Contractors who keep orchards and roadside banks need a remote-controlled tracked slope mower. Today a worker walks beside the machine on wet grass, where a slip can put a foot under it. The operator should stand clear and set direction, speed and cutting height by radio.

The mower passes under low branches and through garden gates. It spends whole days away from the mains. It must also leave a shed or climb onto a trailer with its blade still and without exhaust. It meets rain, grass dust, stones and stumps, and is used at dusk, so it needs its own light. If the stop is pressed or the radio signal is lost, the blade must lose its drive and the machine must hold where it stands, even on the slope.

| Target or limit | Value |
|---|---|
| Yearly volume | 1,000 |
| Working slope, any direction | 15° |
| Cutting width | at least 500 mm |
| Cutting height, set by radio | from 25 mm or lower to 130 mm or higher |
| Travel speed, also uphill | at least 4 km/h |
| Travel without exhaust, level ground | at least 1 km |
| Energy refill in the field, no mains | within 10 minutes |
| Length × width × height, at any cutting height | 1,050 × 1,100 × 650 mm at most |
| Mass | 170 kg at most |
| Blade tip speed (safety limit) | 96.5 m/s at most |
| On-board electrics | 24 V, 1,400 W rated |
| Charging | from the yards' 24 V, 3 A chargers |
| Radio reach | at least 150 m |

# The design

**What the slope asks**

I plan on 150 kg. On 15° the weight pulls back with 150 × 9.81 × sin 15° = 381 N. Rolling resistance, taken as a tenth of the load, adds 142 N. Turning on the spot scrubs both tracks sideways. Other load cases are a bump at three times the weight, and a stump against the deck.

**Power for the blade and for the tracks**

1. *Petrol for the blade.* I allow 3 kW for cutting. A battery mower would need 3 kWh an hour, and refilling that in ten minutes takes 18 kW. A 4.5 kW vertical-shaft engine is refilled from a can.

2. *Electric tracks.* Driving them from the engine would save the generator, but the mower couldn't leave a shed without exhaust. Two 24 V gear motors drive the tracks, and steering is the difference between them. Two 12 V, 12 Ah batteries hold 288 Wh. A level kilometre takes 147 N × 1,000 m = 41 Wh, or about 57 Wh with losses.

3. *Generator.* Climbing 15° at full speed takes about 720 W at the sprockets and 1,000 W from the supply. A 28 V, 1,000 W generator matches that, and the batteries cover peaks.

**Where a 550 mm blade fits**

4. *Deck between the tracks.* The track loop is 824 mm long and the deck 646 mm. One behind the other they make 1,470 mm, far over the limit. Between the frame walls there are 622 mm, so the deck is 580 mm wide and the blade 550 mm. At 3,200 rpm its tip runs at 92 m/s.

5. *Engine on the deck.* A fixed engine would need a belt that follows 130 mm of lift. Here the engine rides on the deck and the blade sits on its crankshaft. The price is about 42 kg to lift.

6. *Blade mounting.* The M10 centre bolt clamps the blade, and two M8 bolts drive it. If a stone shears these, the blade slips but stays on. The deck's steel walls reach 7.5 mm below the cutting plane to stop stones. Rubber hangs below the front and rear walls, short enough to stay 12 mm from the blade if folded in.

**Lifting the deck level**

7. *Parallelogram.* Four 152 mm crank arms keep the deck level. From 35° back to 17° forward they take the cut from 20 to 150 mm.

8. *Two actuators.* I allow 500 N with friction. At the top the arm's reach is 147 mm and the actuators act 61 mm from the pivot: 500 × 147 / 61 = about 1,200 N. One 1,000 N actuator would be overloaded; two carry about 600 N each. They use 58 of 60 mm stroke, and their lead screws lock themselves.

9. *Cross tube.* A 22 × 2 mm tube joins the levers. If one actuator does all the work, 37 N m crosses it; in twist alone that is 37,000 / 1,154 mm³ = 32 MPa. Its bending, 120 mm off the pivots, is still to be worked out.

10. *Side gaps.* Frame, lever and deck are welded separately, so each pivot has a 3 mm gap, shimmed to 0.5 mm.

**Frame and running gear**

11. *Folded walls.* Each 4 mm S235 wall has a shelf that carries a track beam. Half the weight, 736 N, acts 89 mm outboard: 65 N m on 495 mm of bend, or 50 MPa. A threefold bump gives 150 MPa against a yield of 235 MPa, even without the cross tie's help. A bump under the front idler alone, 105 mm ahead of the shelf, needs its own sum before release.

12. *Track drive.* The climb needs (381 + 142) N × 0.105 m / 2 = 27.5 N m a side. A 600 W motor gives 1.9 N m, and through 24:1 at 85% that is 39 N m; I rate it at 38 N m, with 75 N m peak. A spot turn adds about 21 N m at a side grip of 0.7, so turning uphill uses the peak for a short time. Eleven teeth at 60 mm pitch and 125 rpm give 5 km/h.

13. *Third bearing.* An outboard support shares the track's pull with the gearbox. A third bearing could force the shaft, so it is self-aligning, its support is slotted, and the gear case is tightened last.

14. *Idlers.* Each track has two idlers and a middle roller, on sealed 6204 bearings. Threaded rods move the idlers 20 mm out to tension the track and 45 mm in to free it. There are no springs, so tension is checked by hand.

**Stop, signal loss and wiring**

15. The stop button and the receiver's fail-safe both drop the main contactor and earth the ignition. Spring-applied motor brakes then hold the slope, which takes 381 × 0.105 / 2 = 20 N m per sprocket, or 0.8 N m at each motor. There is no clutch, so starting the engine by a recoil handle or a key would turn the blade with someone's feet next to the deck. Only the radio starts it: the recoil's handle and rope are taken off, and the key switch has just OFF and ON.

16. Batteries, drivers and control board sit in the rear box. Slit grommets let finished leads through its front wall. Leads to the engine and generator hang in loops for the lift. Both have their own return lead, so the pivots carry no current.

**Making 1,000 a year**

- Walls, beams, deck, box and covers: laser-cut and folded S235, welded in jigs except for the covers, powder coated. Changes need no press tools.
- Idlers and rollers: sand-cast grey iron, with draft and a machined bore. Sprockets: ductile iron, because the teeth take shocks.
- Pins, axles and pulleys: turned free-cutting steel, zinc plated. Bosses and stubs that are welded: turned S235.
- Blade: 42CrMo4, laser cut, hardened and ground.
- Skirt and flap: die-cut natural rubber.
- Bought: engine, generator, gear motors, actuators, tracks, bearings, belt, batteries, drivers, switches, lamps.

**Assembly and service**

1. Weld frame, lever, deck and box; ream the frame's pivots; coat.
2. Fit actuators, lever and rear cranks, with shims.
3. Fit wheels and tensioners, then gear motors (loose), sprockets and supports; tighten the gear cases.
4. Hang the bare deck, with its pins driven from the middle. Take the recoil's handle and rope off the engine, then lower generator and engine onto the deck.
5. From below, fit pulleys, belt, hub, guards and blade.
6. Slip the closed tracks over their wheels, with the idlers slid in; add tie rods, lamps and bumper.
7. Fit the wired box, batteries, lid and top cover.

The belt is tensioned from above by a jack bolt. The lid's leads have service loops.

**Check against the brief**

- Volume: met; no process here needs more than 1,000 a year.
- Slope: drive torque met, 27.5 of 38 N m. Sideways, even a centre of mass at the raised engine's top, 531 mm, would tip only at atan(404 / 531) = 37°. Lengthwise stability and grip on wet grass are to be tested. The engine's maker must confirm its lubrication at 15°.
- Cutting width: met, 550 mm.
- Cutting height: met, 20 to 150 mm.
- Speed: met by calculation, 5 km/h.
- Travel without exhaust: met by calculation, 57 of 288 Wh for 1 km. Trailer ramps up to 15° need no more torque than the slope; steeper ones are to be tried.
- Refill: petrol from a can; to be timed against 10 minutes, with cooling.
- Size: met, 946 × 972 × 546 mm. The aerial stays highest when the engine is raised.
- Mass: 150 kg estimated; to be weighed.
- Tip speed: 92 m/s at 3,200 rpm. The limit comes at 3,351 rpm, so the governor must be sealed below that and the speed measured.
- Electrics: the 15° climb takes 1,136 of 1,400 W, with actuators and lamps. The motors' 2 × 600 W is shaft power, so at full load their losses push the total past 1,400 W; the drivers' current must be limited.
- Charging: met, 3 A where the batteries accept 3.6 A. The generator can push 36 A into flat ones, so it needs a charge limit.
- Radio reach: to be tested. The aerial stands clear above the lid.
- Signal loss: the circuit is meant to cut the drive and set the brakes; a hung controller or welded contactor must be ruled out. Brake hold and blade run-down to be tested.
- Rain and dust: to be tested.
- Stones and stumps: a stump's load on deck, blade bolts and crankshaft is to be worked out, and thrown stones tested.
- Light: two 18 W lamps, met.

Weak spots still open:

- With radio starting only, a flat battery must be charged before mowing. In the field that breaks the ten-minute refill, so a jump-start socket must be added. Cold starts without a hand on the choke have to be tested.
- The generator at full output leaves the blade about 3 kW.
- The deck's front wall bends grass before the blade reaches it; tall growth needs a trial.
- A strip of 211 mm stays uncut beside a fence; the buyer is to be asked about it.
- At the lowest cut the rubber trails on the ground, and the blade's centre bolt clears it by only 7.5 mm; it and the two M8 bolts, whose heads are only 1.1 mm lower, need flatter heads.
- The tensioner lugs stand 8 mm outside the tracks and need a deflector.

design.py (build123d, millimetres) builds the pieces and their assembly, and ends with product, the parts list, where each made piece names the folder of its shop programs. Its other words: bodies: what moves as one, the first standing still; joins: how the copies of a body hold; joints: a tree, each at 0 in the pose drawn; loops: pins that close a linkage; couples: gears, screws, belts and cables; cables: drawn only; order: each copy with the way it comes from, and how far; show: about six seconds of the product at work; yearly: how many are made in a year; spec: the ratings, loads, sizes and flows of such a product; drives: what moves each axis; tools: tool points with their payload. Part 1 of 4:

FILE: design.py
"""Remote-controlled tracked slope mower. x is forward, y to its left, z up."""
import math
from collections import defaultdict

from build123d import *


X, Y, Z = Vector(1, 0, 0), Vector(0, 1, 0), Vector(0, 0, 1)
CUT = Mode.SUBTRACT
SIDES = {"left": 1, "right": -1}


def polar(radius, degrees, centre=(0, 0)):
    return (centre[0] + radius * math.cos(math.radians(degrees)), centre[1] + radius * math.sin(math.radians(degrees)))


# Sheet gauges, each with its inside bend radius
COVER_T, DECK_T, FRAME_T, YOKE_T, PLATE_T, PAD_T = 2, 3, 4, 5, 6, 10
BEND_R = {COVER_T: 2, DECK_T: 3, FRAME_T: 4, YOKE_T: 5, PLATE_T: 8}
CLEAR = {3: 3.4, 4: 4.5, 6: 6.6, 8: 9, 10: 11}
PITCH = {3: 0.5, 4: 0.7, 6: 1, 8: 1.25, 10: 1.5}
CLINCH_HOLE = {4: 5.4, 6: 8.7}
WASHER = {6: (6.4, 12, 1.6), 8: (8.4, 16, 1.6), 10: (10.5, 20, 2)}
HEAVY_WASHER = (23, 8.4, 4)  # DIN 6340 M8, which bridges a wide hole
NUT_H = {6: 5.2, 8: 6.8, 10: 8.4}
ACROSS_FLATS = {6: 10, 8: 13, 10: 16}
WELD_NUT = {6: (11, 5), 8: (14, 6.5), 10: (17, 8)}

# Rubber track 148 x 60 x 32 and its wheels
TRACK_Y, TRACK_W, TRACK_LINKS = 404, 148, 32
CARCASS_T, TREAD_H, GUIDE_H, GUIDE_GAP, RIDGE_W, RIDGE_H, SLIT = 12, 15, 22, 27, 26, 7, (18, 1.5)
POCKET_W, POCKET_PLAY = 15, 1.5
IDLER_R, ROLLER_R, RIM_W, RIM_T, WEB_T = 75, 63, 24, 8, 8
FRONT_AXLE_X, ROLLER_X, REAR_AXLE_X = 290, -21, -330
ROLLER_SINK = 1  # the middle roller presses into the rubber, which eases turning
IDLER_Z, ROLLER_Z = (TREAD_H + CARCASS_T + r for r in (IDLER_R, ROLLER_R - ROLLER_SINK))
SPROCKET_X, SPROCKET_Z, SPROCKET_TEETH, SPROCKET_SPOKES = -226, 290, 11, 5
SPROCKET_ROOT_R, SPROCKET_RIM_R, SPROCKET_T, SPOKE_W = 99, 81, 14, 18
TOOTH_H, TOOTH_ROOT_W, TOOTH_FLANK, TOOTH_T, TOOTH_TIP_T, TOOTH_R = 16, 27, 14, 11, 8, 2  # the flanks' lean in degrees; the thinner tip finds its pocket
SPROCKET_IN, SPROCKET_OUT, SPROCKET_FLOOR, SPROCKET_NECK_D, SPROCKET_NECK_L = -36, 50, 6, 44, 22
BEARING_BORE, BEARING_D, BEARING_W = 20, 47, 14  # ball bearing 6204
ALIGNING_W = 18  # self-aligning ball bearing 2204, of the same bore and diameter
SEAT_BORE, SEAT_SHAFT = BEARING_D - 0.02, BEARING_BORE - 0.02  # N7 for the outer ring, which turns; g6 for the inner ring, which stands
HUB_D, HUB_W, HUB_BORE = 62, 38, 40
CLIP_GROOVE_D, CLIP_GROOVE_W, CLIP_T = 49.5, 1.85, 1.75  # circlip DIN 472 47
AXLE_D, AXLE_THREAD, AXLE_DRILL = 25, 20, 26
DRAFT = math.tan(math.radians(2))

# Track beams and tensioners
BEAM_W, BEAM_TOP, BEAM_BOTTOM, BEAM_END_R = 88, 142, 67, 33
BEAM_REAR, BEAM_FRONT, BEAM_WEB_REAR, BEAM_WEB_FRONT = -385, 336, -350, 305
AXLE_L = BEAM_W - 2 * FRAME_T - 0.4  # it slides between the cheeks until its bolts draw them in
WINDOW_W, WINDOW_L, IDLER_ROOM = 36, 140, 118
SLOT_OUT, SLOT_IN = 20, 45
YOKE_W, YOKE_REACH, ROD_OFFSET, TENSION_ROD_L, ROD_FROM_AXLE, LUG_FROM_AXLE, LUG_W = 30, 23, 22, 150, 13, 91, 32
PAD_L, PAD_W, SUPPORT_Y, SUPPORT_BASE, SUPPORT_R, SUPPORT_BOLT_X, SUPPORT_BOLT_IN = 204, 42, 466, 140, 48, 88, 28
STUB_COLLAR_D, STUB_SPIGOT_D, SUPPORT_FLOAT = 26, 16, 2

# Frame
WALL_Y, WALL_TOP, WALL_FLANGE, WALL_REAR, WALL_FRONT, WALL_ARM_Z = 315, 336, 37, -382, 394, 252
SHELF_Y, SHELF_TOP, SHELF_REAR, SHELF_FRONT = 380, BEAM_TOP + FRAME_T, BEAM_WEB_REAR, 185
CROSS_TIE, CROSS_TIE_Y = (40, 30, 3), 363  # box section from beam to beam behind the deck, which keeps the tracks from splaying
WALL_IN = WALL_Y - FRAME_T
MEMBER_TOP, MEMBER_W, MEMBER_LEG = 328, 60, 50
REAR_MEMBER_X, REAR_MEMBER_Z, REAR_MEMBER_LEG = -385, (250, 320), 45
BUMPER_W, BUMPER_H, BUMPER_WALL, BUMPER_Z = 20, 40, 2, 297
BUMPER_Y, BUMPER_R, BUMPER_END_X, BUMPER_BOLTS_Y = 468, 110, 262, (-268, -226, 226, 268)
BUMPER_X = WALL_FRONT + BUMPER_W / 2
BUMPER_SPACER = (16, CLEAR[10], BUMPER_W - BUMPER_WALL)  # keeps the bolts from crushing the section
BUMPER_SPACER_HOLE = BUMPER_SPACER[0] + 0.25
PLUG_CAP, PLUG_DEPTH, PLUG_RIB, PLUG_GRIP = 3, 12, 1, 0.25  # each rib of a plug stands over the tube's bore by its grip

# Gear motor, about its output shaft
MOTOR_RISE, MOTOR_D, GEAR_RATIO, GEAR_SHAFT_D = 54, 114, 24, 20
GEAR_BOLTS = [(-47, -20), (47, -20), (-21, -46), (21, -46)]
GEAR_FLOAT = 2  # the case floats so far on its bolts, which are tightened last, once the support's bearing has centred the shaft
MOTOR_SOCKET_Y, MOTOR_SOCKET_D, MOTOR_PAD = 266, 26, 2
DRIVE_KEY = (6, 6, 28)  # DIN 6885
SHAFT_WASHER_D = 36

# Deck lift
PIVOT_Z, FRONT_PIVOT_X, REAR_PIVOT_X = 308, 281, 5
LEVER_LEAN, LEVER_L, LEVER_PIN, LIFT_RANGE = 5, 120, 66, (-35, 17)
ARM_L, ARM_DROP = 152, 3
LEVER_HUB_R, LEVER_TIP_R = 20, 16
# Frame, lever and deck are welded apart and may each be 2.5 out a side: at every pin a pack of shims fills the gap to 0.5
SIDE_GAP, SHIM_PLAY = 3, 0.5
LEVER_Y, CRANK_Y = WALL_Y + SIDE_GAP + PLATE_T / 2, 263
HANGER_Y = CRANK_Y - PLATE_T - SIDE_GAP
TUBE_D, TUBE_WALL, TUBE_L = 22, 2, 654
PIN_D, PIN_PLAY, PIN_HEAD_D, PIN_HEAD_T, PIN_PILOT_L = 16, 0.1, 22, 4, 4.5
PIVOT_END_L, HANGER_END_L, PIVOT_SOCKET, HANGER_SOCKET = 24, 15, (5, 5.1, 5), (8, 8.2, 6)  # M10 ends; each hexagon socket's flats, drill and depth
SOCKET_CHIP_ROOM, DRILL_POINT = 2, 140
BUSH_D, BUSH_L, BUSH_PRESS, BOSS_D, BOSS_SPIGOT_D = 18, 15, 0.04, 28, 24  # plain bush 16 x 18, s6 in H7
SHIMS = (22, PIN_D + 0.1, SIDE_GAP - SHIM_PLAY)  # DIN 988 16 x 22
BOSS_L = WALL_Y - (CRANK_Y + PLATE_T / 2) - SIDE_GAP
PIN_LENGTHS = {"front": LEVER_Y - CRANK_Y + SIDE_GAP / 2, "rear": BOSS_L + SIDE_GAP + SHIM_PLAY, "hanger": PLATE_T + 2 * SIDE_GAP}
TUBE_AT, PIN_AT, EYE_AT = polar(LEVER_L, 90 - LEVER_LEAN), polar(LEVER_PIN, 90 - LEVER_LEAN), polar(ARM_L, 180 + ARM_DROP)
LINK_HOLE, PIN_HOLE = 8.3, 10.3
SHOULDER_D, SHOULDER_THREAD_L, SHOULDER_HEAD = 7.98, 11, (13, 5.5)  # shoulder screw ISO 7379 8, with an M6 end
FORK_W, FORK_REACH, FORK_THREAD = 16, 48, 12  # fork head DIN 71752 8 x 32
TIE_ROD_L, TIE_THREAD = FRONT_PIVOT_X - REAR_PIVOT_X - 2 * (FORK_REACH - FORK_THREAD), 25
ACTUATOR_X, ACTUATOR_Y, ACTUATOR_Z, ACTUATOR_TANG, ACTUATOR_MOTOR_Z, LEVER_SPACER_L = 60, 294.5, 363, 12, 46, 12
SOCKET_D, SOCKET_L = 12, 8  # the keyed socket of an actuator or lamp


def actuator_length(lift):
    x, z = polar(LEVER_PIN, 90 - LEVER_LEAN - lift, (FRONT_PIVOT_X, PIVOT_Z))
    return math.hypot(x - ACTUATOR_X, z - ACTUATOR_Z)


ACTUATOR_L = actuator_length(0)
ACTUATOR_TILT = math.degrees(math.asin((PIVOT_Z + PIN_AT[1] - ACTUATOR_Z) / ACTUATOR_L))

# Deck, engine and cutter
DECK_TOP, DECK_BOTTOM, DECK_W, DECK_REAR, DECK_FRONT, CORNER_GAP = 185, 98, 580, -290, 356, 0.4
CRANK_X, SEAT_D, SEAT_HOLE = 15, 250, 60
ENGINE_Z = DECK_TOP + PLATE_T
ENGINE_BOLTS = [polar(203 / 2, a) for a in (90, 210, 330)]  # engine foot, three M8 on a 203 circle
CRANKSHAFT_D, CRANK_KEY = 25, (8, 7, 50)
BELT_ANGLE, BELT_SPAN, BELT_Z, BELT_SLIDE = 150, 201, 161, (-18, 9)
GENERATOR_BOLT, GENERATOR_FOOT_T, JACK_BOSS, JACK_LUG, JACK_DEPTH = 88, 8, 62, 90, 25  # its bolts lie outside the belt guard; a jack bolt draws it outward, and a nut locks that to its lug
GENERATOR_AT, GENERATOR_SHAFT_D, GENERATOR_KEY = polar(BELT_SPAN, BELT_ANGLE, (CRANK_X, 0)), 15, (5, 5, 16)
ENGINE_PULLEY_D, GENERATOR_PULLEY_D, PULLEY_W, PULLEY_BOSS = 94, 58, 18, 4
GROOVE_W, GROOVE_DEPTH, BELT_H, ENGINE_GROOVE, GENERATOR_GROOVE = 9.7, 11, 8, 38, 34  # ISO 4183 section SPZ, and each pulley's groove angle
BLADE_L, BLADE_W, BLADE_MIDDLE_W, BLADE_Z, BLADE_EDGE_L, BLADE_BEVEL, BLADE_LAND = 550, 56, 76, 105.5, 110, 25, 0.4
BLADE_HUB_D, BLADE_HUB_NECK, BLADE_HUB_FLANGE, BLADE_SPIGOT_D, BLADE_BOLT = 80, 42, 12, 36, 30
BLADE_SPIGOT_L = FRAME_T - 0.5  # shorter than the blade is thick, so that the centre bolt clamps the blade
BLADE_HUB_L = BELT_Z - PULLEY_W / 2 - BLADE_Z - FRAME_T
GUARD_W, GUARD_DEPTH, GUARD_FLANGE, GUARD_ENDS, GUARD_GAP = 110, 50, 21, (-60, 250), 0.5
SEAT_BOLTS, CLINCH_BOLTS = ([(u, v) for u in row for v in (-66, 66)] for row in ((-35, 35), (140,)))  # the guards' bolts
SKIRT_T, SKIRT_W, SKIRT_TOP, SKIRT_H, SKIRT_TEETH, SKIRT_TOOTH_H = 4, 560, 178, 134, 28, 20
SKIRT_BOLT_Z, SKIRT_BOLTS_Y, FLAP_H, STRIP_W = 163, (-260, 0, 260), 98, 24
HANGER_BASE, HANGER_TAB, TAB_PLAY = 80, 40, 0.3
HANGER_H = PIVOT_Z + EYE_AT[1] - DECK_TOP

# Lamps
HOOD_Y, HOOD_W, HOOD_TOP, HOOD_FRONT, HOOD_DEPTH, HOOD_FLOOR, HOOD_FOOT, HOOD_BOLT = 158, 141, 441, 399, 55, 45, 68, (368, 105)
HOOD_WINDOWS_Z, HOOD_WINDOW, HOOD_WINDOW_LEAN = (375, 411), (110, 28), 10
LAMP_AT, LAMP_FOOT_Z, LAMP_FACE = (368, 236), MEMBER_TOP + DECK_T, 27
LAMP_BACK, LAMP_SOCKET = 12, (8, 16)  # two sockets, side by side behind the foot

# Rear box and top cover
BOX_Y, BOX_TOP, BOX_BOTTOM, BOX_FRONT, BOX_REAR, BOX_LIP = 313, 476, 284, -337, -512, 26
SLOPE_TOP_X, SLOPE_ANGLE = -424, 40
SLOPE_Z = BOX_TOP - (SLOPE_TOP_X - BOX_REAR) * math.tan(math.radians(SLOPE_ANGLE))
LID_Y, LID_FRONT, LID_LIP, LID_FLANGE, LID_TOP_FLANGE = BOX_Y + 2 * COVER_T + 0.3, BOX_FRONT + COVER_T + 0.5, 13, 15, 25
LID_SCREW, LID_REAR_SCREW_Z, LID_HOLE, LID_SLOT_Y, LID_SLOT_L = (-354, 461), 298, 7, 175, 60
VENT_AT, VENT_R, VENT_SLOTS = (-434, 362), 46, 14
SOCKET_AT, SOCKET_HOLE, SOCKET_SCREW, SOCKET_DEPTH = (-400, 428), 24, 22, 16
GROMMET_Y, GROMMET_Z, GROMMET_HOLE = 283, 428, 40
GROMMET_WAYS = {"motor": (0, 10, 14), "plus": (-5.5, -11, 7), "minus": (5.5, -11, 7), "loom": (-13.5, 0, 5), "actuator": (13.5, 0, 5)}  # outward, up, diameter
CLIP_IN, CLIP_UP, CLIP_CABLE_D = 6, 5.5, 5  # the cable in an edge clip, from the sheet's edge and from its face
BOX_BOLT_TOP, BOX_BOLT_BACK = (-361, 294), (176, 300)
STOP_AT, AERIAL_AT, PANEL_HOLE, AERIAL_HOLE = (-387, -86), (-378, 25), 22.3, 8.2
SLOPE_ROW, KEY_Y, SELECTOR_Y, ROCKER_Y, METER_Y, ROCKER_HOLE, METER_HOLE = 66, 92, 25, -68, -175, (46, 23), (26, 54)
COVER_TOP, COVER_Y, COVER_REAR, COVER_FRONT, COVER_R, COVER_LIP = 464, 310, -332, -126, 50, 23
NOTCH_X, NOTCH_Y = -192, (-150, 195)
POST_STUD, BRACKET_STUD, STUD_L, STUD_HOLE, POST_W, POST_X, POST_BOLT_X = (-157, 292), (-285, 248), 20, 8, 24, -138, -120
COVER_SEAT = COVER_TOP - DECK_T
POST_H = COVER_SEAT - WALL_TOP

# Inside the box
BOX_FLOOR, BOX_WALL = BOX_BOTTOM + COVER_T, BOX_FRONT - COVER_T
BATTERY, BATTERY_X, BATTERY_Y, CLAMP_BOLT_Y, CLAMP_W = (98, 151, 95), -447, 75.5, 166, 24
DRIVER_AT, DRIVER_SCREW = (-448, 248), 49
DRAIN_D, DRAIN_X, DRAIN_Y = 7, (-498, -398), 300  # a drain in each corner of the floor, so that one lies lowest on any slope
BOARD, BOARD_T, BOARD_R, BOARD_AT, BOARD_STANDOFF = (170, 100), 1.6, 3, (150, 402), 10
BOARD_HOLES = [(u * (BOARD[0] / 2 - 5), v * (BOARD[1] / 2 - 5)) for u in (-1, 0, 1) for v in (-1, 1)]
CONTACTOR_AT, FUSE_AT, RECEIVER_AT, UNIT_SCREW, UNIT_DEPTH, UNIT_STUD = (-190, 392), (-100, 392), (0, 392), 34, 36, 14
FUSE_WAYS = {"board": -20, "main": 0, "generator": 20}
TRAY_LIP, TRAY_PLAY, FOAM, FOAM_SQUEEZE = 16, 1, (CLAMP_W, 100, 10), 3
CLAMP_Z = BOX_FLOOR + COVER_T + BATTERY[2] + FOAM[2] - FOAM_SQUEEZE
CLAMP_SPACER = (12, 8, CLAMP_Z - BOX_FLOOR - WELD_NUT[6][1])


# ---------------------------------------------------------------- sketches and features

def at_x(x):
    """The plane across the machine at x; u is y, v is z."""
    return Plane((x, 0, 0), x_dir=Y, z_dir=X)


def at_y(y):
    """The plane along the machine at y; u is x, v is z."""
    return Plane((0, y, 0), x_dir=X, z_dir=-Y)


def at_z(z):
    return Plane.XY.offset(z)


def rounded_edges(points, closed=True):
    """Lines through (u, v) or (u, v, radius), with an arc at each corner that has a radius."""
    corners, spots = [], [Vector(p[0], p[1]) for p in points]
    for k, (point, spot) in enumerate(zip(points, spots)):
        if len(point) == 2 or not point[2]:
            corners.append([spot])
            continue
        back, on = (spots[k - 1] - spot).normalized(), (spots[(k + 1) % len(spots)] - spot).normalized()
        half = math.acos(back.dot(on)) / 2
        reach, rise = point[2] / math.tan(half), point[2] / math.sin(half) - point[2]
        corners.append([spot + back * reach, spot + (back + on).normalized() * rise, spot + on * reach])
    edges = []
    for corner, following in zip(corners, corners[1:] + corners[:closed]):
        if len(corner) == 3:
            edges.append(Edge.make_three_point_arc(*corner))
        if (following[0] - corner[-1]).length > 1e-6:
            edges.append(Edge.make_line(corner[-1], following[0]))
    return edges


def outline(plane, points):
    return plane * Face(Wire(rounded_edges(points)))


def panel(plane, u0, u1, v0, v1, radius=0):
    return outline(plane, [(u0, v0, radius), (u1, v0, radius), (u1, v1, radius), (u0, v1, radius)])


def folded(plane, line, t):
    """The section of a bent sheet, which lies on the left of the line."""
    spots, r = [Vector(*p) for p in line], BEND_R[t]
    ways = [(b - a).normalized() for a, b in zip(spots, spots[1:])]
    near, far = [], []
    for spot, before, after in zip(spots, ways[:1] + ways, ways + ways[-1:]):
        across, turn = spot + Z.cross(before + after) * (t / (1 + before.dot(after))), round(before.cross(after).Z, 6)
        near.append((spot.X, spot.Y, turn and r + t * (turn > 0)))
        far.append((across.X, across.Y, turn and r + t * (turn < 0)))
    return outline(plane, near + far[::-1])


def tangents(circles):
    """For circles (u, v, radius) taken anticlockwise: the angle at which a band leaves each for the next."""
    return [math.degrees(math.atan2(b[1] - a[1], b[0] - a[0]) - math.acos((a[2] - b[2]) / math.dist(a[:2], b[:2])))
            for a, b in zip(circles, circles[1:] + circles[:1])]


def band(plane, circles, grow=0):
    """The outline of a band drawn round circles (u, v, radius)."""
    leaves, edges = tangents(circles), []
    for k, (u, v, r) in enumerate(circles):
        wrap, following = (leaves[k] - leaves[k - 1]) % 360, circles[(k + 1) % len(circles)]
        edges.append(Edge.make_three_point_arc(*(polar(r + grow, leaves[k - 1] + wrap * f, (u, v)) for f in (0, 0.5, 1))))
        edges.append(Edge.make_line(polar(r + grow, leaves[k], (u, v)), polar(following[2] + grow, leaves[k], following)))
    return plane * Face(Wire(edges))


def slot(plane, a, b, width):
    return band(plane, [(*a, width / 2), (*b, width / 2)])


def disc(plane, centre, d):
    return plane * Pos(*centre) * Face(Wire.make_circle(d / 2))


def hexagon(plane, across_flats, centre=(0, 0), turn=0):
    return outline(plane, [polar(across_flats / math.sqrt(3), turn + 60 * k, centre) for k in range(6)])


def holes(plane, centres, d, reach=20):
    """Holes through what lies within reach of the plane."""
    extrude([disc(plane, centre, d) for centre in centres], reach, both=True, mode=CUT)


def turned(profile, mode=Mode.ADD, at=(0, 0)):
    """Revolves (radius, z) or (radius, z, corner radius) about an upright axis."""
    revolve(outline(Plane((*at, 0), x_dir=X, z_dir=-Y), profile), Axis((*at, 0), Z), mode=mode)


def block(x0, x1, y0, y1, z0, z1, radius=0, mode=Mode.ADD):
    box = Solid.make_box(x1 - x0, y1 - y0, z1 - z0, Plane((x0, y0, z0)))
    add(box.fillet(radius, box.edges()) if radius else box, mode=mode)


def rod(a, b, d, mode=Mode.ADD):
    way = Vector(b) - Vector(a)
    add(Solid.make_cylinder(d / 2, way.length, Plane(a, z_dir=way)), mode=mode)


def sleeve(outer, bore, length):
    with BuildPart() as tube:
        with BuildSketch():
            Circle(outer / 2)
            Circle(bore / 2, mode=CUT)
        extrude(amount=length)
    return tube.part


def screw_heads(plane, centres, d):
    """The cross-recessed pan heads on a bought unit's cover."""
    extrude([disc(plane, centre, d) for centre in centres], d / 3, plane.z_dir, taper=20)
    extrude([panel(plane.offset(d / 3), u - d * a, u + d * a, v - d * b, v + d * b) for u, v in centres for a, b in ((0.25, 0.06), (0.06, 0.25))], d / 5, -plane.z_dir, mode=CUT)


def corner_ears(x, y, way, t, z0, z1, reach):
    """Two flanges run on past their bends and close the corners at (x, y) and (x, -y); way is the sign of the outside along x."""
    for s in (1, -1):
        block(*sorted((x - way * t, x)), *sorted((s * (y - reach), s * (y - t - CORNER_GAP))), z0, z1)
        block(*sorted((x - way * reach, x - way * t)), *sorted((s * (y - t), s * y)), z0, z1)


def keyway(bore, key, z0, z1):
    """A DIN 6885 keyway along +x of a bore."""
    extrude(panel(at_z(z0), 0, keyway_depth(bore, key), -key[0] / 2, key[0] / 2), z1 - z0, Z, mode=CUT)


def keyway_depth(bore, key):
    return bore / 2 + {5: 2.3, 6: 2.8, 8: 3.3}[key[0]]


def keyseat(shaft, key, z):
    """The seat of a round-ended key in a shaft, along +x, with its middle at z."""
    w, h, length = key
    extrude(slot(at_x(key_floor(shaft, key)), (0, z - (length - w) / 2), (0, z + (length - w) / 2), w), h, X, mode=CUT)


def key_floor(shaft, key):
    return shaft / 2 - {5: 3, 6: 3.5, 8: 4}[key[0]]


def on_belt_line(u, v):
    """A place on the deck, u from the crankshaft toward the generator and v across."""
    return polar(v, BELT_ANGLE + 90, polar(u, BELT_ANGLE, (CRANK_X, 0)))


# ---------------------------------------------------------------- frame

def make_left_wall():
    """Its outer face is y = 0. The top flange is parted by the notch for the drive motor; the cross tie lies on the shelf's rear end."""
    motor_z, notch_r, tie_top = SPROCKET_Z + MOTOR_RISE, MOTOR_D / 2 + 3 + GEAR_FLOAT, SHELF_TOP + CROSS_TIE[1] + 0.3
    with BuildPart() as wall:
        section = folded(at_x(WALL_REAR), [(SHELF_Y - WALL_Y, SHELF_TOP), (0, SHELF_TOP), (0, WALL_TOP), (-WALL_FLANGE, WALL_TOP)], FRAME_T)
        extrude(section, WALL_FRONT - WALL_REAR, X)
        extrude(outline(at_y(0), [(WALL_REAR, WALL_TOP + 1), (WALL_REAR, 225, 20), (SHELF_REAR, tie_top), (SHELF_REAR, BEAM_TOP - 1), (SHELF_FRONT, BEAM_TOP - 1),
                                  (SHELF_FRONT, 180, 20), (SHELF_FRONT + 20, WALL_ARM_Z, 25), (WALL_FRONT, WALL_ARM_Z), (WALL_FRONT, WALL_TOP + 1)]),
                100, both=True, mode=Mode.INTERSECT)
        block(SHELF_REAR - 1, SHELF_REAR + CROSS_TIE[0], -2 * FRAME_T, BEND_R[FRAME_T] + 2, BEAM_TOP - 1, tie_top, mode=CUT)
        extrude(outline(at_y(0), [(SPROCKET_X - notch_r, motor_z), (SPROCKET_X - notch_r, motor_z - notch_r, 40),
                                  (SPROCKET_X + notch_r, motor_z - notch_r, 40), (SPROCKET_X + notch_r, motor_z)]), 50, both=True, mode=CUT)
        holes(at_y(0), [(SPROCKET_X + u, SPROCKET_Z + v) for u, v in GEAR_BOLTS], 8 + 2 * GEAR_FLOAT)
        holes(at_y(0), [(FRONT_PIVOT_X, PIVOT_Z), (REAR_PIVOT_X, PIVOT_Z)], BOSS_SPIGOT_D + 0.2)
        holes(at_z(WALL_TOP), [(BOX_BOLT_TOP[0], BOX_BOLT_TOP[1] - WALL_Y)], CLEAR[8])
        holes(at_z(WALL_TOP), [(POST_BOLT_X, POST_STUD[1] - WALL_Y)], CLEAR[6])
    return wall.part


def other_hand(piece):
    with BuildPart() as mirrored:
        add(piece)
        mirror(about=Plane.XZ, mode=Mode.REPLACE)
    return mirrored.part


def make_right_wall():
    return other_hand(make_left_wall())


def make_front_member():
    """A channel, open downward, that carries bumper, lamps and hoods; its front top corner is the origin."""
    with BuildPart() as member:
        section = folded(at_y(-WALL_IN), [(0, WALL_ARM_Z - MEMBER_TOP), (0, 0), (-MEMBER_W, 0), (-MEMBER_W, -MEMBER_LEG)], DECK_T)
        extrude(section, 2 * WALL_IN, Y)
        holes(at_x(0), [(y, BUMPER_Z - MEMBER_TOP) for y in BUMPER_BOLTS_Y], CLEAR[10])
        holes(at_z(0), [(x - WALL_FRONT, s * y) for x, y in (HOOD_BOLT, LAMP_AT) for s in (1, -1)], CLEAR[8])
    return member.part


def make_rear_member():
    """A channel, open forward, that the box leans on."""
    low, high = REAR_MEMBER_Z
    with BuildPart() as member:
        extrude(folded(at_y(-WALL_IN), [(REAR_MEMBER_LEG, high), (0, high), (0, low), (REAR_MEMBER_LEG, low)], DECK_T), 2 * WALL_IN, Y)
        holes(at_x(0), [(s * BOX_BOLT_BACK[0], BOX_BOLT_BACK[1]) for s in (1, -1)], CLEAR[8])
    return member.part


def box_section(plane, w, h, wall, grow=0):
    """The outline of a steel box section, grown outward."""
    return panel(plane, -w / 2 - grow, w / 2 + grow, -h / 2 - grow, h / 2 + grow, 2 * wall + grow)


def make_cross_tie():
    """It lies along z with +y down; both ends are mitred at 45 degrees, which eases the load into the beams."""
    w, h, wall = CROSS_TIE
    with BuildPart() as tie:
        extrude(box_section(Plane.XY, *CROSS_TIE), CROSS_TIE_Y + h, both=True)
        extrude(box_section(Plane.XY, *CROSS_TIE, -wall), CROSS_TIE_Y + h, both=True, mode=CUT)
        extrude(outline(at_x(0), [(-h, h - CROSS_TIE_Y), (h, -h - CROSS_TIE_Y), (h, CROSS_TIE_Y + h), (-h, CROSS_TIE_Y - h)]), w, both=True, mode=Mode.INTERSECT)
    return tie.part


def make_cross_tie_cap():
    """It closes a mitre, and leaves a ledge all round for the weld."""
    with BuildPart() as cap:
        with BuildSketch():
            RectangleRounded(CROSS_TIE[0] - 3, round(CROSS_TIE[1] * math.sqrt(2)) - 4, 5)
        extrude(amount=COVER_T)
    return cap.part


def ribbed_plug(section, wall):
    """section(plane, grow) is its tube's outline. The cap stands on z = 0, and two thin ribs fold against the bore."""
    with BuildPart() as plug:
        extrude(section(Plane.XY, 0), PLUG_CAP, Z)
        fillet(plug.faces().sort_by(Axis.Z)[-1].edges(), 2)
        extrude(section(Plane.XY, -wall - 1), PLUG_DEPTH, -Z)
        extrude([section(at_z(z), PLUG_GRIP - wall) for z in (-4, -8)], PLUG_RIB, -Z)
        extrude(section(at_z(PLUG_CAP / 2), -wall - 1.9), PLUG_DEPTH + PLUG_CAP, -Z, mode=CUT)
    return plug.part


def make_bumper_plug():
    return ribbed_plug(lambda plane, grow: box_section(plane, BUMPER_W, BUMPER_H, BUMPER_WALL, grow), BUMPER_WALL)


def make_track_beam():
    """A channel over the three wheels, with a window for each and slots for the end axles."""
    half, ear_top = BEAM_W / 2, BEAM_BOTTOM + 2 * BEAM_END_R
    with BuildPart() as beam:
        extrude(folded(at_x(BEAM_REAR), [(half, BEAM_BOTTOM), (half, BEAM_TOP), (-half, BEAM_TOP), (-half, BEAM_BOTTOM)], FRAME_T), BEAM_FRONT - BEAM_REAR, X)
        extrude(outline(at_y(0), [(BEAM_REAR, BEAM_BOTTOM, BEAM_END_R), (BEAM_FRONT, BEAM_BOTTOM, BEAM_END_R), (BEAM_FRONT, ear_top, BEAM_END_R - 3),
                                  (BEAM_WEB_FRONT, ear_top), (BEAM_WEB_FRONT, BEAM_TOP + 1), (BEAM_WEB_REAR, BEAM_TOP + 1), (BEAM_WEB_REAR, ear_top), (BEAM_REAR, ear_top, BEAM_END_R)]),
                BEAM_W, both=True, mode=Mode.INTERSECT)
        reach = (WINDOW_L - WINDOW_W) / 2
        extrude(slot(at_z(BEAM_TOP), (ROLLER_X - reach, 0), (ROLLER_X + reach, 0), WINDOW_W), FRAME_T, -Z, mode=CUT)
        for x, out in ((FRONT_AXLE_X, 1), (REAR_AXLE_X, -1)):
            extrude(slot(at_z(BEAM_TOP), (x - out * (IDLER_ROOM - WINDOW_W / 2), 0), (x + out * IDLER_R, 0), WINDOW_W), FRAME_T, -Z, mode=CUT)
            extrude(slot(at_y(0), (x - out * SLOT_IN, IDLER_Z), (x + out * SLOT_OUT, IDLER_Z), CLEAR[10]), BEAM_W, both=True, mode=CUT)
        holes(at_y(0), [(ROLLER_X, ROLLER_Z)], CLEAR[10], BEAM_W)
    return beam.part


def make_support_pad():
    with BuildPart() as pad:
        with BuildSketch():
            RectangleRounded(PAD_L, PAD_W, 4)
            with Locations((-SUPPORT_BOLT_X, PAD_W / 2 - SUPPORT_BOLT_IN), (SUPPORT_BOLT_X, PAD_W / 2 - SUPPORT_BOLT_IN)):
                Circle(8 / 2, mode=CUT)  # tapped M8
        extrude(amount=PAD_T)
    return pad.part


def lug(width, height, hole, t, base=None):
    """A round-topped plate that stands on y = -height, with its hole at the origin."""
    with BuildPart() as plate:
        with BuildSketch(at_z(-t / 2)):
            foot, r = (base or width) / 2, width / 2
            lean = math.degrees(math.acos(r / math.hypot(foot, height)) - math.atan2(height, foot))
            with BuildLine():
                Polyline(polar(r, 180 - lean), (-foot, -height), (foot, -height), polar(r, lean))
                ThreePointArc(polar(r, lean), (0, r), polar(r, 180 - lean))
            make_face()
            Circle(hole / 2, mode=CUT)
        extrude(amount=t)
    return plate.part


def make_tension_lug():
    return lug(LUG_W, ROD_OFFSET, CLEAR[10], PLATE_T)


def make_actuator_lug():
    return lug(24, ACTUATOR_Z - WALL_TOP, LINK_HOLE, YOKE_T, 36)


def make_pivot_boss():
    """Its spigot sits in the wall; z = 0 is the wall's outer face."""
    bore, spigot, r = BUSH_D / 2, BOSS_SPIGOT_D / 2, BOSS_D / 2
    with BuildPart() as boss:
        turned([(bore, 0), (spigot - 0.5, 0), (spigot, -0.5), (spigot, -FRAME_T), (r, -FRAME_T), (r, -BOSS_L), (bore, -BOSS_L)])
    return boss.part


def make_bumper():
    path = [(BUMPER_END_X - BUMPER_X, -BUMPER_Y), (0, -BUMPER_Y, BUMPER_R), (0, BUMPER_Y, BUMPER_R), (BUMPER_END_X - BUMPER_X, BUMPER_Y)]
    with BuildPart() as bumper:
        with BuildSketch(Plane((*path[0], 0), x_dir=Y, z_dir=X)):
            RectangleRounded(BUMPER_W, BUMPER_H, 2 * BUMPER_WALL)
            RectangleRounded(BUMPER_W - 2 * BUMPER_WALL, BUMPER_H - 2 * BUMPER_WALL, BUMPER_WALL, mode=CUT)
        sweep(path=Wire(rounded_edges(path, closed=False)))
        holes(at_x(0), [(y, 0) for y in BUMPER_BOLTS_Y], CLEAR[10])
        holes(at_x(-BUMPER_W / 2), [(y, 0) for y in BUMPER_BOLTS_Y], BUMPER_SPACER_HOLE, BUMPER_W / 2)
    return bumper.part


def make_bumper_spacer():
    return sleeve(*BUMPER_SPACER)


# ---------------------------------------------------------------- running gear

TRACK_CIRCLES = [(REAR_AXLE_X, IDLER_Z, IDLER_R), (FRONT_AXLE_X, IDLER_Z, IDLER_R), (SPROCKET_X, SPROCKET_Z, SPROCKET_ROOT_R)]
TREAD = [(-17, 14), (-7, 14), (-5, 27), (4, 40), (19, 53), (18, 69), (9, 69), (2, 57), (-6, 59), (-10, 70), (-19, 70), (-18, 57), (-9, 43), (-18, 29)]


def track_links(offset):
    """A plane on the cords at each link, x along the track and z outward; link 0 is on top of the sprocket."""
    cords = [(x, z, r + CARCASS_T / 2) for x, z, r in TRACK_CIRCLES]
    leaves, runs = tangents(cords), []
    for k in (2, 0, 1):
        start = polar(cords[k][2], leaves[k], cords[k])
        runs.append((cords[k], leaves[k - 1], math.radians((leaves[k] - leaves[k - 1]) % 360) * cords[k][2],
                     math.dist(start, polar(cords[(k + 1) % 3][2], leaves[k], cords[(k + 1) % 3]))))
    length = sum(arc + straight for _, _, arc, straight in runs)
    for link in range(TRACK_LINKS):
        s = (math.radians((90 - leaves[1]) % 360) * cords[2][2] + (link + offset) * length / TRACK_LINKS) % length
        for circle, first, arc, straight in runs:
            if s <= arc + straight:
                angle = first + math.degrees(min(s, arc) / circle[2])
                x, z = polar(max(s - arc, 0), angle + 90, polar(circle[2], angle, circle))
                (ax, az), (nx, nz) = polar(1, angle + 90), polar(1, angle)
                yield Plane((x, 0, z), x_dir=(ax, 0, az), z_dir=(nx, 0, nz))
                break
            s -= arc + straight


def tooth_half(height):
    """Half the width of a sprocket's tooth, at a height over its root."""
    return TOOTH_ROOT_W / 2 - height * math.tan(math.radians(TOOTH_FLANK))


def make_track():
    """Rubber on steel cords: Y-shaped tread blocks, two rows of guide lugs, a rib over each cross bar, and a ridge along the middle.
    The sprocket's teeth pass between the bars into pockets under the ridge, and push soil out through a crossed slit in each."""
    skin, gap = CARCASS_T / 2, GUIDE_GAP / 2
    root = [(u * 1.3, 42 + (v - 42) * 1.12) for u, v in TREAD]
    tread = Solid.make_loft([outline(at_z(skin - 5), root).outer_wire(), outline(at_z(skin + TREAD_H), TREAD).outer_wire()], ruled=True)
    guide = Solid.make_loft([panel(at_z(3 - skin), -13, 13, gap, gap + 19).outer_wire(), panel(at_z(-skin - GUIDE_H), -5, 5, gap + 2, gap + 12).outer_wire()], ruled=True)
    rib = Solid.make_loft([panel(at_z(2 - skin), -11, 11, gap + 22, TRACK_W / 2 - 3).outer_wire(), panel(at_z(-skin - 3), -5, 5, gap + 24, TRACK_W / 2 - 8).outer_wire()], ruled=True)
    pocket = Solid.extrude(outline(at_y(POCKET_W / 2), [(s * (tooth_half(h) + POCKET_PLAY), h - skin) for s, h in ((-1, -3), (1, -3), (1, TOOTH_H + POCKET_PLAY), (-1, TOOTH_H + POCKET_PLAY))]), Y * -POCKET_W)
    slit = Solid.extrude(panel(at_z(skin), -SLIT[0] / 2, SLIT[0] / 2, -SLIT[1] / 2, SLIT[1] / 2), Z * TREAD_H)
    window = pocket.fuse(Rot(0, 0, 35) * slit, Rot(0, 0, -35) * slit)
    with BuildPart() as track:
        extrude(band(at_y(0), TRACK_CIRCLES, CARCASS_T), TRACK_W / 2, both=True)
        extrude(band(at_y(0), TRACK_CIRCLES, CARCASS_T + RIDGE_H), RIDGE_W / 2, both=True)
        extrude(band(at_y(0), TRACK_CIRCLES), TRACK_W / 2, both=True, mode=CUT)
        add([link * window for link in track_links(0)], mode=CUT)
        add([link * Rot(0, 0, turn) * shape for link in track_links(0.5) for turn in (0, 180) for shape in (tread, guide, rib)])
        split(bisect_by=Plane.XY)
    return track.part


def wheel_casting(radius, stock=0):
    """Hub, web and rim, with draft both ways from z = 0 and stock on the hub's upper face."""
    def half(hub, corner):
        return [(0, hub), (HUB_D / 2 - DRAFT * hub, hub, corner), (HUB_D / 2, WEB_T / 2, 4), (radius - RIM_T, WEB_T / 2, 3),
                (radius - RIM_T + DRAFT * RIM_W / 2, RIM_W / 2, 2), (radius - DRAFT * RIM_W / 2, RIM_W / 2, 2)]

    with BuildPart() as casting:
        turned([(p[0], -p[1], *p[2:]) for p in half(HUB_W / 2, 2)] + [(radius, 0)] + half(HUB_W / 2 + stock, 0)[::-1])
    return casting.part


def wheel(radius):
    """Two bearings go in from +z against the shoulder, and a circlip holds them."""
    seat, top = SEAT_BORE / 2, HUB_W / 2
    with BuildPart() as machined:
        add(wheel_casting(radius))
        turned([(0, -top), (HUB_BORE / 2, -top), (HUB_BORE / 2, -BEARING_W), (seat, -BEARING_W), (seat, BEARING_W), (CLIP_GROOVE_D / 2, BEARING_W),
                (CLIP_GROOVE_D / 2, BEARING_W + CLIP_GROOVE_W), (seat, BEARING_W + CLIP_GROOVE_W), (seat, top - 1), (seat + 1, top), (0, top)], CUT)
    return machined.part


def make_idler():
    return wheel(IDLER_R)


def make_roller():
    return wheel(ROLLER_R)


def tooth_section(height, t):
    """Across the tooth that points along +y, with draft both ways from z = 0."""
    w, edge = tooth_half(height), tooth_half(height) - DRAFT * t / 2
    return outline(at_y(SPROCKET_ROOT_R + height), [(w, 0), (edge, t / 2, TOOTH_R), (-edge, t / 2, TOOTH_R), (-w, 0), (-edge, -t / 2, TOOTH_R), (edge, -t / 2, TOOTH_R)]).outer_wire()


def sprocket_windows(z):
    """The windows between the spokes at z, widened by the draft."""
    shrink = DRAFT * abs(z)
    half, wedge, rim, inner = SPOKE_W / 2 - shrink, 180 / SPROCKET_SPOKES, SPROCKET_RIM_R + shrink, HUB_D / 2 + 8 - shrink
    side, near = (wedge - math.degrees(math.asin(half / r)) for r in (rim, inner))
    windows = [Wire(rounded_edges([(*polar(inner, a - near), 6), (*polar(rim, a - side), 6), (*polar(rim + 3, a), 40), (*polar(rim, a + side), 6), (*polar(inner, a + near), 6)]))
               for a in (90 + 2 * wedge * k for k in range(SPROCKET_SPOKES))]
    return [Pos(0, 0, z) * wire for wire in windows]


def sprocket_casting(stock=0):
    """Parted at z = 0, with stock on both ends of the hub. Its rim is as wide as a wheel's, and runs between the track's guide lugs."""
    face, low, high, neck = SPROCKET_T / 2, SPROCKET_IN - stock, SPROCKET_OUT + stock, SPROCKET_NECK_D / 2 + 3
    root, tip, under = SPROCKET_ROOT_R, SPROCKET_ROOT_R + TOOTH_H, SPROCKET_ROOT_R - RIM_T
    half = [(0, face), (under, face, 2), (under + DRAFT * RIM_W / 2, RIM_W / 2, 2), (root - DRAFT * RIM_W / 2, RIM_W / 2, 2)]
    tooth = Solid.make_loft([tooth_section(-4, TOOTH_T), tooth_section(TOOTH_H / 2, TOOTH_T - 0.5), tooth_section(TOOTH_H + 1, TOOTH_TIP_T)], ruled=True)
    with BuildPart() as casting:
        add([Rot(0, 0, 360 / SPROCKET_TEETH * k) * tooth for k in range(SPROCKET_TEETH)])
        turned([(0, 0), (tip, 0), (tip - DRAFT * face, face), (0, face)], Mode.INTERSECT)
        turned([(0, 0), (root, 0)] + half[::-1])
        fillet(casting.edges(Select.NEW).filter_by(lambda edge: edge.center().Z > 1), TOOTH_R)
        mirror(about=Plane.XY)
        add([Solid.make_loft(list(wires), ruled=True) for wires in zip(*map(sprocket_windows, (-face, 0, face)))], mode=CUT)
        turned([(0, low), (neck + DRAFT * (low + face), low), (neck, -face, 4), (HUB_D / 2 + 5.5, -face), (HUB_D / 2 + 5.5, face), (HUB_D / 2 + 1, face, 4),
                (HUB_D / 2 + 1 - DRAFT * (high - face), high), (0, high)])
    return casting.part


def make_sprocket():
    """Keyed on the gearbox shaft from -z; the support's bearing sits in its +z end."""
    seat, shoulder = SEAT_BORE / 2, SPROCKET_OUT - ALIGNING_W
    with BuildPart() as sprocket:
        add(sprocket_casting())
        turned([(SPROCKET_NECK_D / 2, SPROCKET_IN), (HUB_D, SPROCKET_IN), (HUB_D, SPROCKET_IN + SPROCKET_NECK_L), (SPROCKET_NECK_D / 2, SPROCKET_IN + SPROCKET_NECK_L)], CUT)
        turned([(0, SPROCKET_IN), (GEAR_SHAFT_D / 2 + 0.5, SPROCKET_IN), (GEAR_SHAFT_D / 2, SPROCKET_IN + 0.5), (GEAR_SHAFT_D / 2, SPROCKET_FLOOR), (HUB_BORE / 2, SPROCKET_FLOOR),
                (HUB_BORE / 2, shoulder), (seat, shoulder), (seat, SPROCKET_OUT - 1), (seat + 1, SPROCKET_OUT), (0, SPROCKET_OUT)], CUT)
        keyway(GEAR_SHAFT_D, DRIVE_KEY, SPROCKET_IN, SPROCKET_FLOOR)
    return sprocket.part


def make_axle():
    """Its collar, two bearings and the spacer are clamped between the beam's cheeks."""
    end, tip, seat, r = AXLE_L / 2, AXLE_L / 2 - 0.5, SEAT_SHAFT / 2, AXLE_D / 2
    with BuildPart() as axle:
        turned([(0, -end), (r - 0.5, -end), (r, 0.5 - end), (r, -BEARING_W), (seat, -BEARING_W), (seat, tip - 1), (seat - 1, tip), (0, tip)])
        for z, way in ((-end, 1), (tip, -1)):  # tapped M10
            turned([(0, z), (5, z), (5, z + way * AXLE_THREAD), (4.25, z + way * AXLE_THREAD), (4.25, z + way * AXLE_DRILL), (0, z + way * (AXLE_DRILL + 1.5))], CUT)
    return axle.part


AXLE_SPACER = (AXLE_D, 20.25, AXLE_L / 2 - BEARING_W)


def make_axle_spacer():
    return sleeve(*AXLE_SPACER)


def make_shaft_washer():
    return sleeve(SHAFT_WASHER_D, CLEAR[10], FRAME_T)


def make_tension_yoke():
    """Its eye lies on the beam under the axle bolt; the rod is screwed through its tab and locked by a nut."""
    back, r = -YOKE_REACH - YOKE_T, YOKE_W / 2
    with BuildPart() as yoke:
        extrude(folded(at_y(-r), [(back, ROD_OFFSET + r), (back, 0), (r, 0)], YOKE_T), YOKE_W, Y)
        extrude(outline(Plane.XY, [(back, -r), (r, -r, r), (r, r, r), (back, r)]), 50, Z, mode=Mode.INTERSECT)
        extrude(outline(at_x(back), [(-r, 0), (r, 0), (r, ROD_OFFSET + r, 8), (-r, ROD_OFFSET + r, 8)]), 50, X, mode=Mode.INTERSECT)
        holes(Plane.XY, [(0, 0)], CLEAR[10])
        holes(at_x(back), [(0, ROD_OFFSET)], 10, YOKE_T)  # tapped M10
    return yoke.part


SUPPORT_H = SPROCKET_Z - BEAM_TOP - PAD_T


def make_sprocket_support():
    """Its outer face is y = 0 and its foot stands on z = 0."""
    r, half, bend = SUPPORT_R, SUPPORT_BASE / 2, BEND_R[PLATE_T] + PLATE_T
    lean = math.degrees(math.acos(r / math.hypot(half, SUPPORT_H - bend - 2)) - math.atan2(SUPPORT_H - bend - 2, half))
    with BuildPart() as support:
        extrude(folded(at_x(-half), [(-PAD_W, 0), (0, 0), (0, bend + 2)], PLATE_T), SUPPORT_BASE, X)
        with BuildSketch(at_y(0)):
            with BuildLine():
                right, left = polar(r, lean, (0, SUPPORT_H)), polar(r, 180 - lean, (0, SUPPORT_H))
                Polyline(left, (-half, bend + 2), (half, bend + 2), right)
                ThreePointArc(right, (0, SUPPORT_H + r), left)
            make_face()
        extrude(amount=PLATE_T)
        extrude(panel(Plane.XY, -PAD_L / 2, PAD_L / 2, -PAD_W, -bend, 4), PLATE_T, Z)
        extrude([slot(Plane.XY, *((s * SUPPORT_BOLT_X, e * SUPPORT_FLOAT - SUPPORT_BOLT_IN) for e in (1, -1)), CLEAR[8]) for s in (1, -1)], PLATE_T, Z, mode=CUT)
        holes(at_y(0), [(0, SUPPORT_H)], STUB_SPIGOT_D + 0.2)
    return support.part


STUB_COLLAR_L = SUPPORT_Y - PLATE_T - TRACK_Y - SPROCKET_OUT


def make_support_stub():
    """Plug-welded in the support, whose outer face is z = 0; the bearing sits on its far end."""
    spigot, collar, seat = STUB_SPIGOT_D / 2, STUB_COLLAR_D / 2, SEAT_SHAFT / 2
    shoulder = PLATE_T + STUB_COLLAR_L
    with BuildPart() as stub:
        turned([(0, 0), (spigot - 1, 0), (spigot, 1), (spigot, PLATE_T), (collar, PLATE_T), (collar, shoulder), (seat, shoulder),
                (seat, shoulder + ALIGNING_W), (seat - 1, shoulder + ALIGNING_W + 1), (0, shoulder + ALIGNING_W + 1)])
    return stub.part


GEAR_COLLAR = TRACK_Y + SPROCKET_IN - WALL_Y
GEAR_SHAFT_END = TRACK_Y + SPROCKET_FLOOR - WALL_Y - 1
GEAR_KEY_Z = (GEAR_COLLAR + GEAR_SHAFT_END) / 2
MOTOR_AT = (0, MOTOR_RISE)


def make_gear_case():
    """The gear motor's frame: z along the output shaft from the wall's outer face, y up."""
    with BuildPart() as case:
        extrude(band(Plane.XY, [(0, 0, 62), (*MOTOR_AT, 32)]), 44, Z)
        fillet(case.faces().sort_by(Axis.Z)[-1].edges(), 6)
        turned([(0, 44), (26, 44), (24, 50), (0, 50)])
        turned([(0, -14), (MOTOR_D / 2 + 2, -14), (MOTOR_D / 2 + 2, 10, 4), (0, 10)], at=MOTOR_AT)
        extrude(band(at_z(20), [(0, 0, 55), (*MOTOR_AT, 12)]), 18, Z, mode=CUT)
        rod((0, 0, 8), (0, 0, 50), 25.1, CUT)
        rod((*MOTOR_AT, -14), (*MOTOR_AT, 20), 15.1, CUT)
        extrude([disc(Plane.XY, bolt, 8) for bolt in GEAR_BOLTS], 16, Z, mode=CUT)  # tapped M8
    return case.part


def make_gear_output():
    """The output shaft with its wheel; the first stage and the teeth are left out."""
    r = GEAR_SHAFT_D / 2
    with BuildPart() as shaft:
        turned([(0, 8.2), (12.5, 8.2), (12.5, 22), (48, 22), (48, 36), (12.5, 36), (12.5, GEAR_COLLAR), (r, GEAR_COLLAR), (r, GEAR_SHAFT_END - 1),
                (r - 1, GEAR_SHAFT_END), (5, GEAR_SHAFT_END), (5, GEAR_SHAFT_END - 20), (0, GEAR_SHAFT_END - 20)])
        keyseat(GEAR_SHAFT_D, DRIVE_KEY, GEAR_KEY_Z)
    return shaft.part


def make_drive_motor():
    """Drum and stator, with a pad for the socket."""
    with BuildPart() as motor:
        turned([(32, -22), (48, -22), (48, -14), (MOTOR_D / 2, -14), (MOTOR_D / 2, -84), (48, -84), (48, -76), (32, -76)], at=MOTOR_AT)
        middle, top = MOTOR_SOCKET_Y - WALL_Y, MOTOR_RISE + MOTOR_D / 2 + MOTOR_PAD
        block(-18, 18, top - 8, top, middle - 18, middle + 18)
    return motor.part


MOTOR_TOP, MOTOR_SOCKET_L = SPROCKET_Z + MOTOR_RISE + MOTOR_D / 2 + MOTOR_PAD, 20
MOTOR_SOCKET_H = GROMMET_Z + GROMMET_WAYS["motor"][1] - MOTOR_TOP

def make_motor_socket():
    """A keyed right-angle socket for phases, sensors and brake; it stands on z = 0 and is turned to face the box, along -x."""
    mouth = at_x(-MOTOR_SOCKET_L)
    with BuildPart() as socket:
        extrude(panel(Plane.XY, -17, 17, -17, 17, 4), 3, Z)
        screw_heads(at_z(3), [(u, v) for u in (-13, 13) for v in (-13, 13)], 6)
        turned([(0, 3), (MOTOR_SOCKET_D / 2, 3), (MOTOR_SOCKET_D / 2, MOTOR_SOCKET_H + 15, 4), (0, MOTOR_SOCKET_H + 15)])
        extrude(disc(mouth, (0, MOTOR_SOCKET_H), MOTOR_SOCKET_D - 4), MOTOR_SOCKET_L, X)
        extrude(panel(mouth, -1.5, 1.5, MOTOR_SOCKET_H, MOTOR_SOCKET_H + MOTOR_SOCKET_D / 2), 5, X)
    return socket.part


def make_drive_rotor():
    with BuildPart() as rotor:
        turned([(0, -112), (7.5, -112), (7.5, -76), (31.5, -76), (31.5, -22), (7.5, -22), (7.5, 19), (5, 19), (5, 36), (0, 36)], at=MOTOR_AT)
    return rotor.part


def make_motor_end_shield():
    with BuildPart() as shield:
        turned([(7.55, -84), (MOTOR_D / 2 + 1, -84), (MOTOR_D / 2 + 1, -94, 3), (7.55, -94)], at=MOTOR_AT)
    return shield.part


def make_motor_brake():
    """The spring-applied brake and the Hall sensors under their cap."""
    with BuildPart() as brake:
        turned([(8, -94), (48, -94), (46, -120, 6), (0, -120), (0, -113), (8, -113)], at=MOTOR_AT)
    return brake.part


# ---------------------------------------------------------------- deck lift

def make_lever():
    """As all lift plates: the pivot is the origin, u is forward and v up."""
    with BuildPart() as lever:
        extrude(band(Plane.XY, [(0, 0, LEVER_HUB_R), (*TUBE_AT, LEVER_TIP_R)]), PLATE_T / 2, both=True)
        holes(Plane.XY, [(0, 0)], PIN_D + 0.5)
        holes(Plane.XY, [PIN_AT], LINK_HOLE)
        holes(Plane.XY, [TUBE_AT], TUBE_D + 0.3)
    return lever.part


def crank(tip, tip_r, tube):
    with BuildPart() as plate:
        with BuildSketch() as shape:
            add(band(Plane.XY, [(0, 0, LEVER_HUB_R), (*tip, tip_r)]))
            add(band(Plane.XY, [(0, 0, LEVER_HUB_R), (*EYE_AT, LEVER_TIP_R)]))
            fillet(shape.vertices().sort_by_distance((-LEVER_HUB_R, LEVER_HUB_R, 0))[0], 12)
        extrude(amount=PLATE_T / 2, both=True)
        holes(Plane.XY, [(0, 0), EYE_AT], PIN_HOLE)
        holes(Plane.XY, [PIN_AT], LINK_HOLE)
        if tube:
            holes(Plane.XY, [tip], TUBE_D + 0.3)
    return plate.part


def make_front_crank():
    return crank(TUBE_AT, LEVER_TIP_R, True)


def make_rear_crank():
    return crank(PIN_AT, 13, False)


def make_cross_tube():
    return sleeve(TUBE_D, TUBE_D - 2 * TUBE_WALL, TUBE_L)


def make_tube_plug():
    return ribbed_plug(lambda plane, grow: disc(plane, (0, 0), TUBE_D + 2 * grow), TUBE_WALL)


LEVER_SPACER = (14, 8.5, LEVER_SPACER_L)


def make_lever_spacer():
    return sleeve(*LEVER_SPACER)


def socket_depth(socket):
    """How deep the drill's tip goes under a hexagon socket."""
    _, drill, depth = socket
    return depth + SOCKET_CHIP_ROOM + drill / 2 / math.tan(math.radians(DRILL_POINT / 2))


def shouldered_pin(length, end, socket, mouth, way):
    """The shoulder is z = 0; the M10 end, plain where it lies in the crank, draws it tight. A key holds it by the socket, which runs from z = mouth along way."""
    r, head, (flats, drill, depth) = (PIN_D - PIN_PLAY) / 2, PIN_HEAD_D / 2, socket
    with BuildPart() as pin:
        turned([(0, -end), (4, -end), (5, 1 - end), (5, 0), (r - 0.3, 0), (r, 0.3),
                (r, length), (head, length), (head, length + PIN_HEAD_T - 1), (head - 1, length + PIN_HEAD_T), (0, length + PIN_HEAD_T)])
        turned([(0, mouth), (drill / 2, mouth), (drill / 2, mouth + way * (depth + SOCKET_CHIP_ROOM)), (0, mouth + way * socket_depth(socket))], CUT)
        extrude(hexagon(at_z(mouth), flats), depth, Z * way, mode=CUT)
    return pin.part


def pivot_pin(length):
    """Its head is plain; the socket is in the thread's end, beyond the lock nut."""
    return shouldered_pin(length, PIVOT_END_L, PIVOT_SOCKET, -PIVOT_END_L, 1)


def make_front_pivot_pin():
    return pivot_pin(PIN_LENGTHS["front"])


def make_rear_pivot_pin():
    return pivot_pin(PIN_LENGTHS["rear"])


def make_hanger_pin():
    """The socket in its head screws it into the crank's weld nut, with thread lock."""
    return shouldered_pin(PIN_LENGTHS["hanger"], HANGER_END_L, HANGER_SOCKET, PIN_LENGTHS["hanger"] + PIN_HEAD_T, -1)


def make_shim_pack():
    return sleeve(*SHIMS)


def make_tie_rod():
    """Threaded M8 at both ends."""
    with BuildPart() as tie:
        Cylinder(8 / 2, TIE_ROD_L, align=(Align.CENTER, Align.CENTER, Align.MIN))
        chamfer(tie.edges().filter_by(GeomType.CIRCLE), 0.8)
    return tie.part


def make_fork_head():
    """The pin's hole lies along y at the origin, the M8 thread along +x."""
    half = FORK_W / 2
    with BuildPart() as fork:
        extrude(outline(at_y(0), [(-10, -half, 6), (38, -half), (38, half), (-10, half, 6)]), half, both=True)
        rod((38, 0, 0), (FORK_REACH, 0, 0), 14)
        block(-11, 32, -4, 4, -half, half, mode=CUT)
        rod((32, 0, 0), (FORK_REACH, 0, 0), 8, CUT)
        holes(at_y(0), [(0, 0)], 8.1)
    return fork.part


def make_actuator_body():
    """The rear eye is the origin and the rod runs along +x."""
    with BuildPart() as body:
        extrude(outline(at_y(0), [(-10, -10, 10), (18, -10), (18, 10), (-10, 10, 10)]), ACTUATOR_TANG / 2, both=True)
        for x, length, seam in ((18, 8, 0), (26, 1, 0.6), (27, 15, 0)):  # the gear case's cover, seam and body
            w, top = 19 - seam, ACTUATOR_MOTOR_Z + 20 - seam
            extrude(outline(at_x(x), [(-w, -w, 8), (w, -w, 8), (w, top, 18), (-w, top, 18)]), length, X)
        screw_heads(Plane((18, 0, 0), x_dir=-Y, z_dir=-X), [(s * 13, z) for s in (1, -1) for z in (22, ACTUATOR_MOTOR_Z + 8)], 6)
        rod((18 - SOCKET_L, 0, ACTUATOR_MOTOR_Z), (18, 0, ACTUATOR_MOTOR_Z), SOCKET_D)
        extrude(panel(at_x(42), -18, 18, -18, 22, 6), 20, X)
        extrude(panel(at_x(62), -16, 16, -16, 18, 6), 94, X)
        extrude([panel(at_x(62), s * 16 - 1.5, s * 16 + 1.5, z - 1.5, z + 1.5) for s in (1, -1) for z in (-5, 7)], 94, X, mode=CUT)
        extrude(panel(at_x(156), -17, 17, -17, 19, 8), 10, X)
        screw_heads(at_x(166), [(s * 11.5, z) for s in (1, -1) for z in (-11.5, 13.5)], 5)
        rod((60, 0, 0), (166, 0, 0), 20.1, CUT)
        rod((34, 0, ACTUATOR_MOTOR_Z), (42, 0, ACTUATOR_MOTOR_Z), 24, CUT)  # the seat of the motor's spigot
        holes(at_y(0), [(0, 0)], LINK_HOLE)
    return body.part


def make_actuator_motor():
    with BuildPart() as motor:
        can = outline(at_z(ACTUATOR_MOTOR_Z), [(34, 0), (34, 12), (42, 12), (42, 19), (122, 19), (122, 18.4), (123, 18.4), (123, 19), (132, 19, 3), (132, 8), (138, 8, 2), (138, 0)])
        revolve(can, Axis((0, 0, ACTUATOR_MOTOR_Z), X))
        screw_heads(at_x(132), [(0, ACTUATOR_MOTOR_Z + s * 12) for s in (1, -1)], 6)
    return motor.part


def make_actuator_rod():
    """Its eye is the origin."""
    with BuildPart() as ram:
        rod((-125, 0, 0), (-14, 0, 0), 20)
        extrude(outline(at_y(0), [(-14, -12, 2), (12, -12, 12), (12, 12, 12), (-14, 12, 2)]), 10.2, both=True)
        holes(at_y(0), [(0, 0)], LINK_HOLE)
    return ram.part


# ---------------------------------------------------------------- deck and cutter

HANGERS = [(x + EYE_AT[0], s * HANGER_Y) for x in (FRONT_PIVOT_X, REAR_PIVOT_X) for s in (1, -1)]
GENERATOR_BOLTS = [on_belt_line(BELT_SPAN, s * GENERATOR_BOLT) for s in (1, -1)]
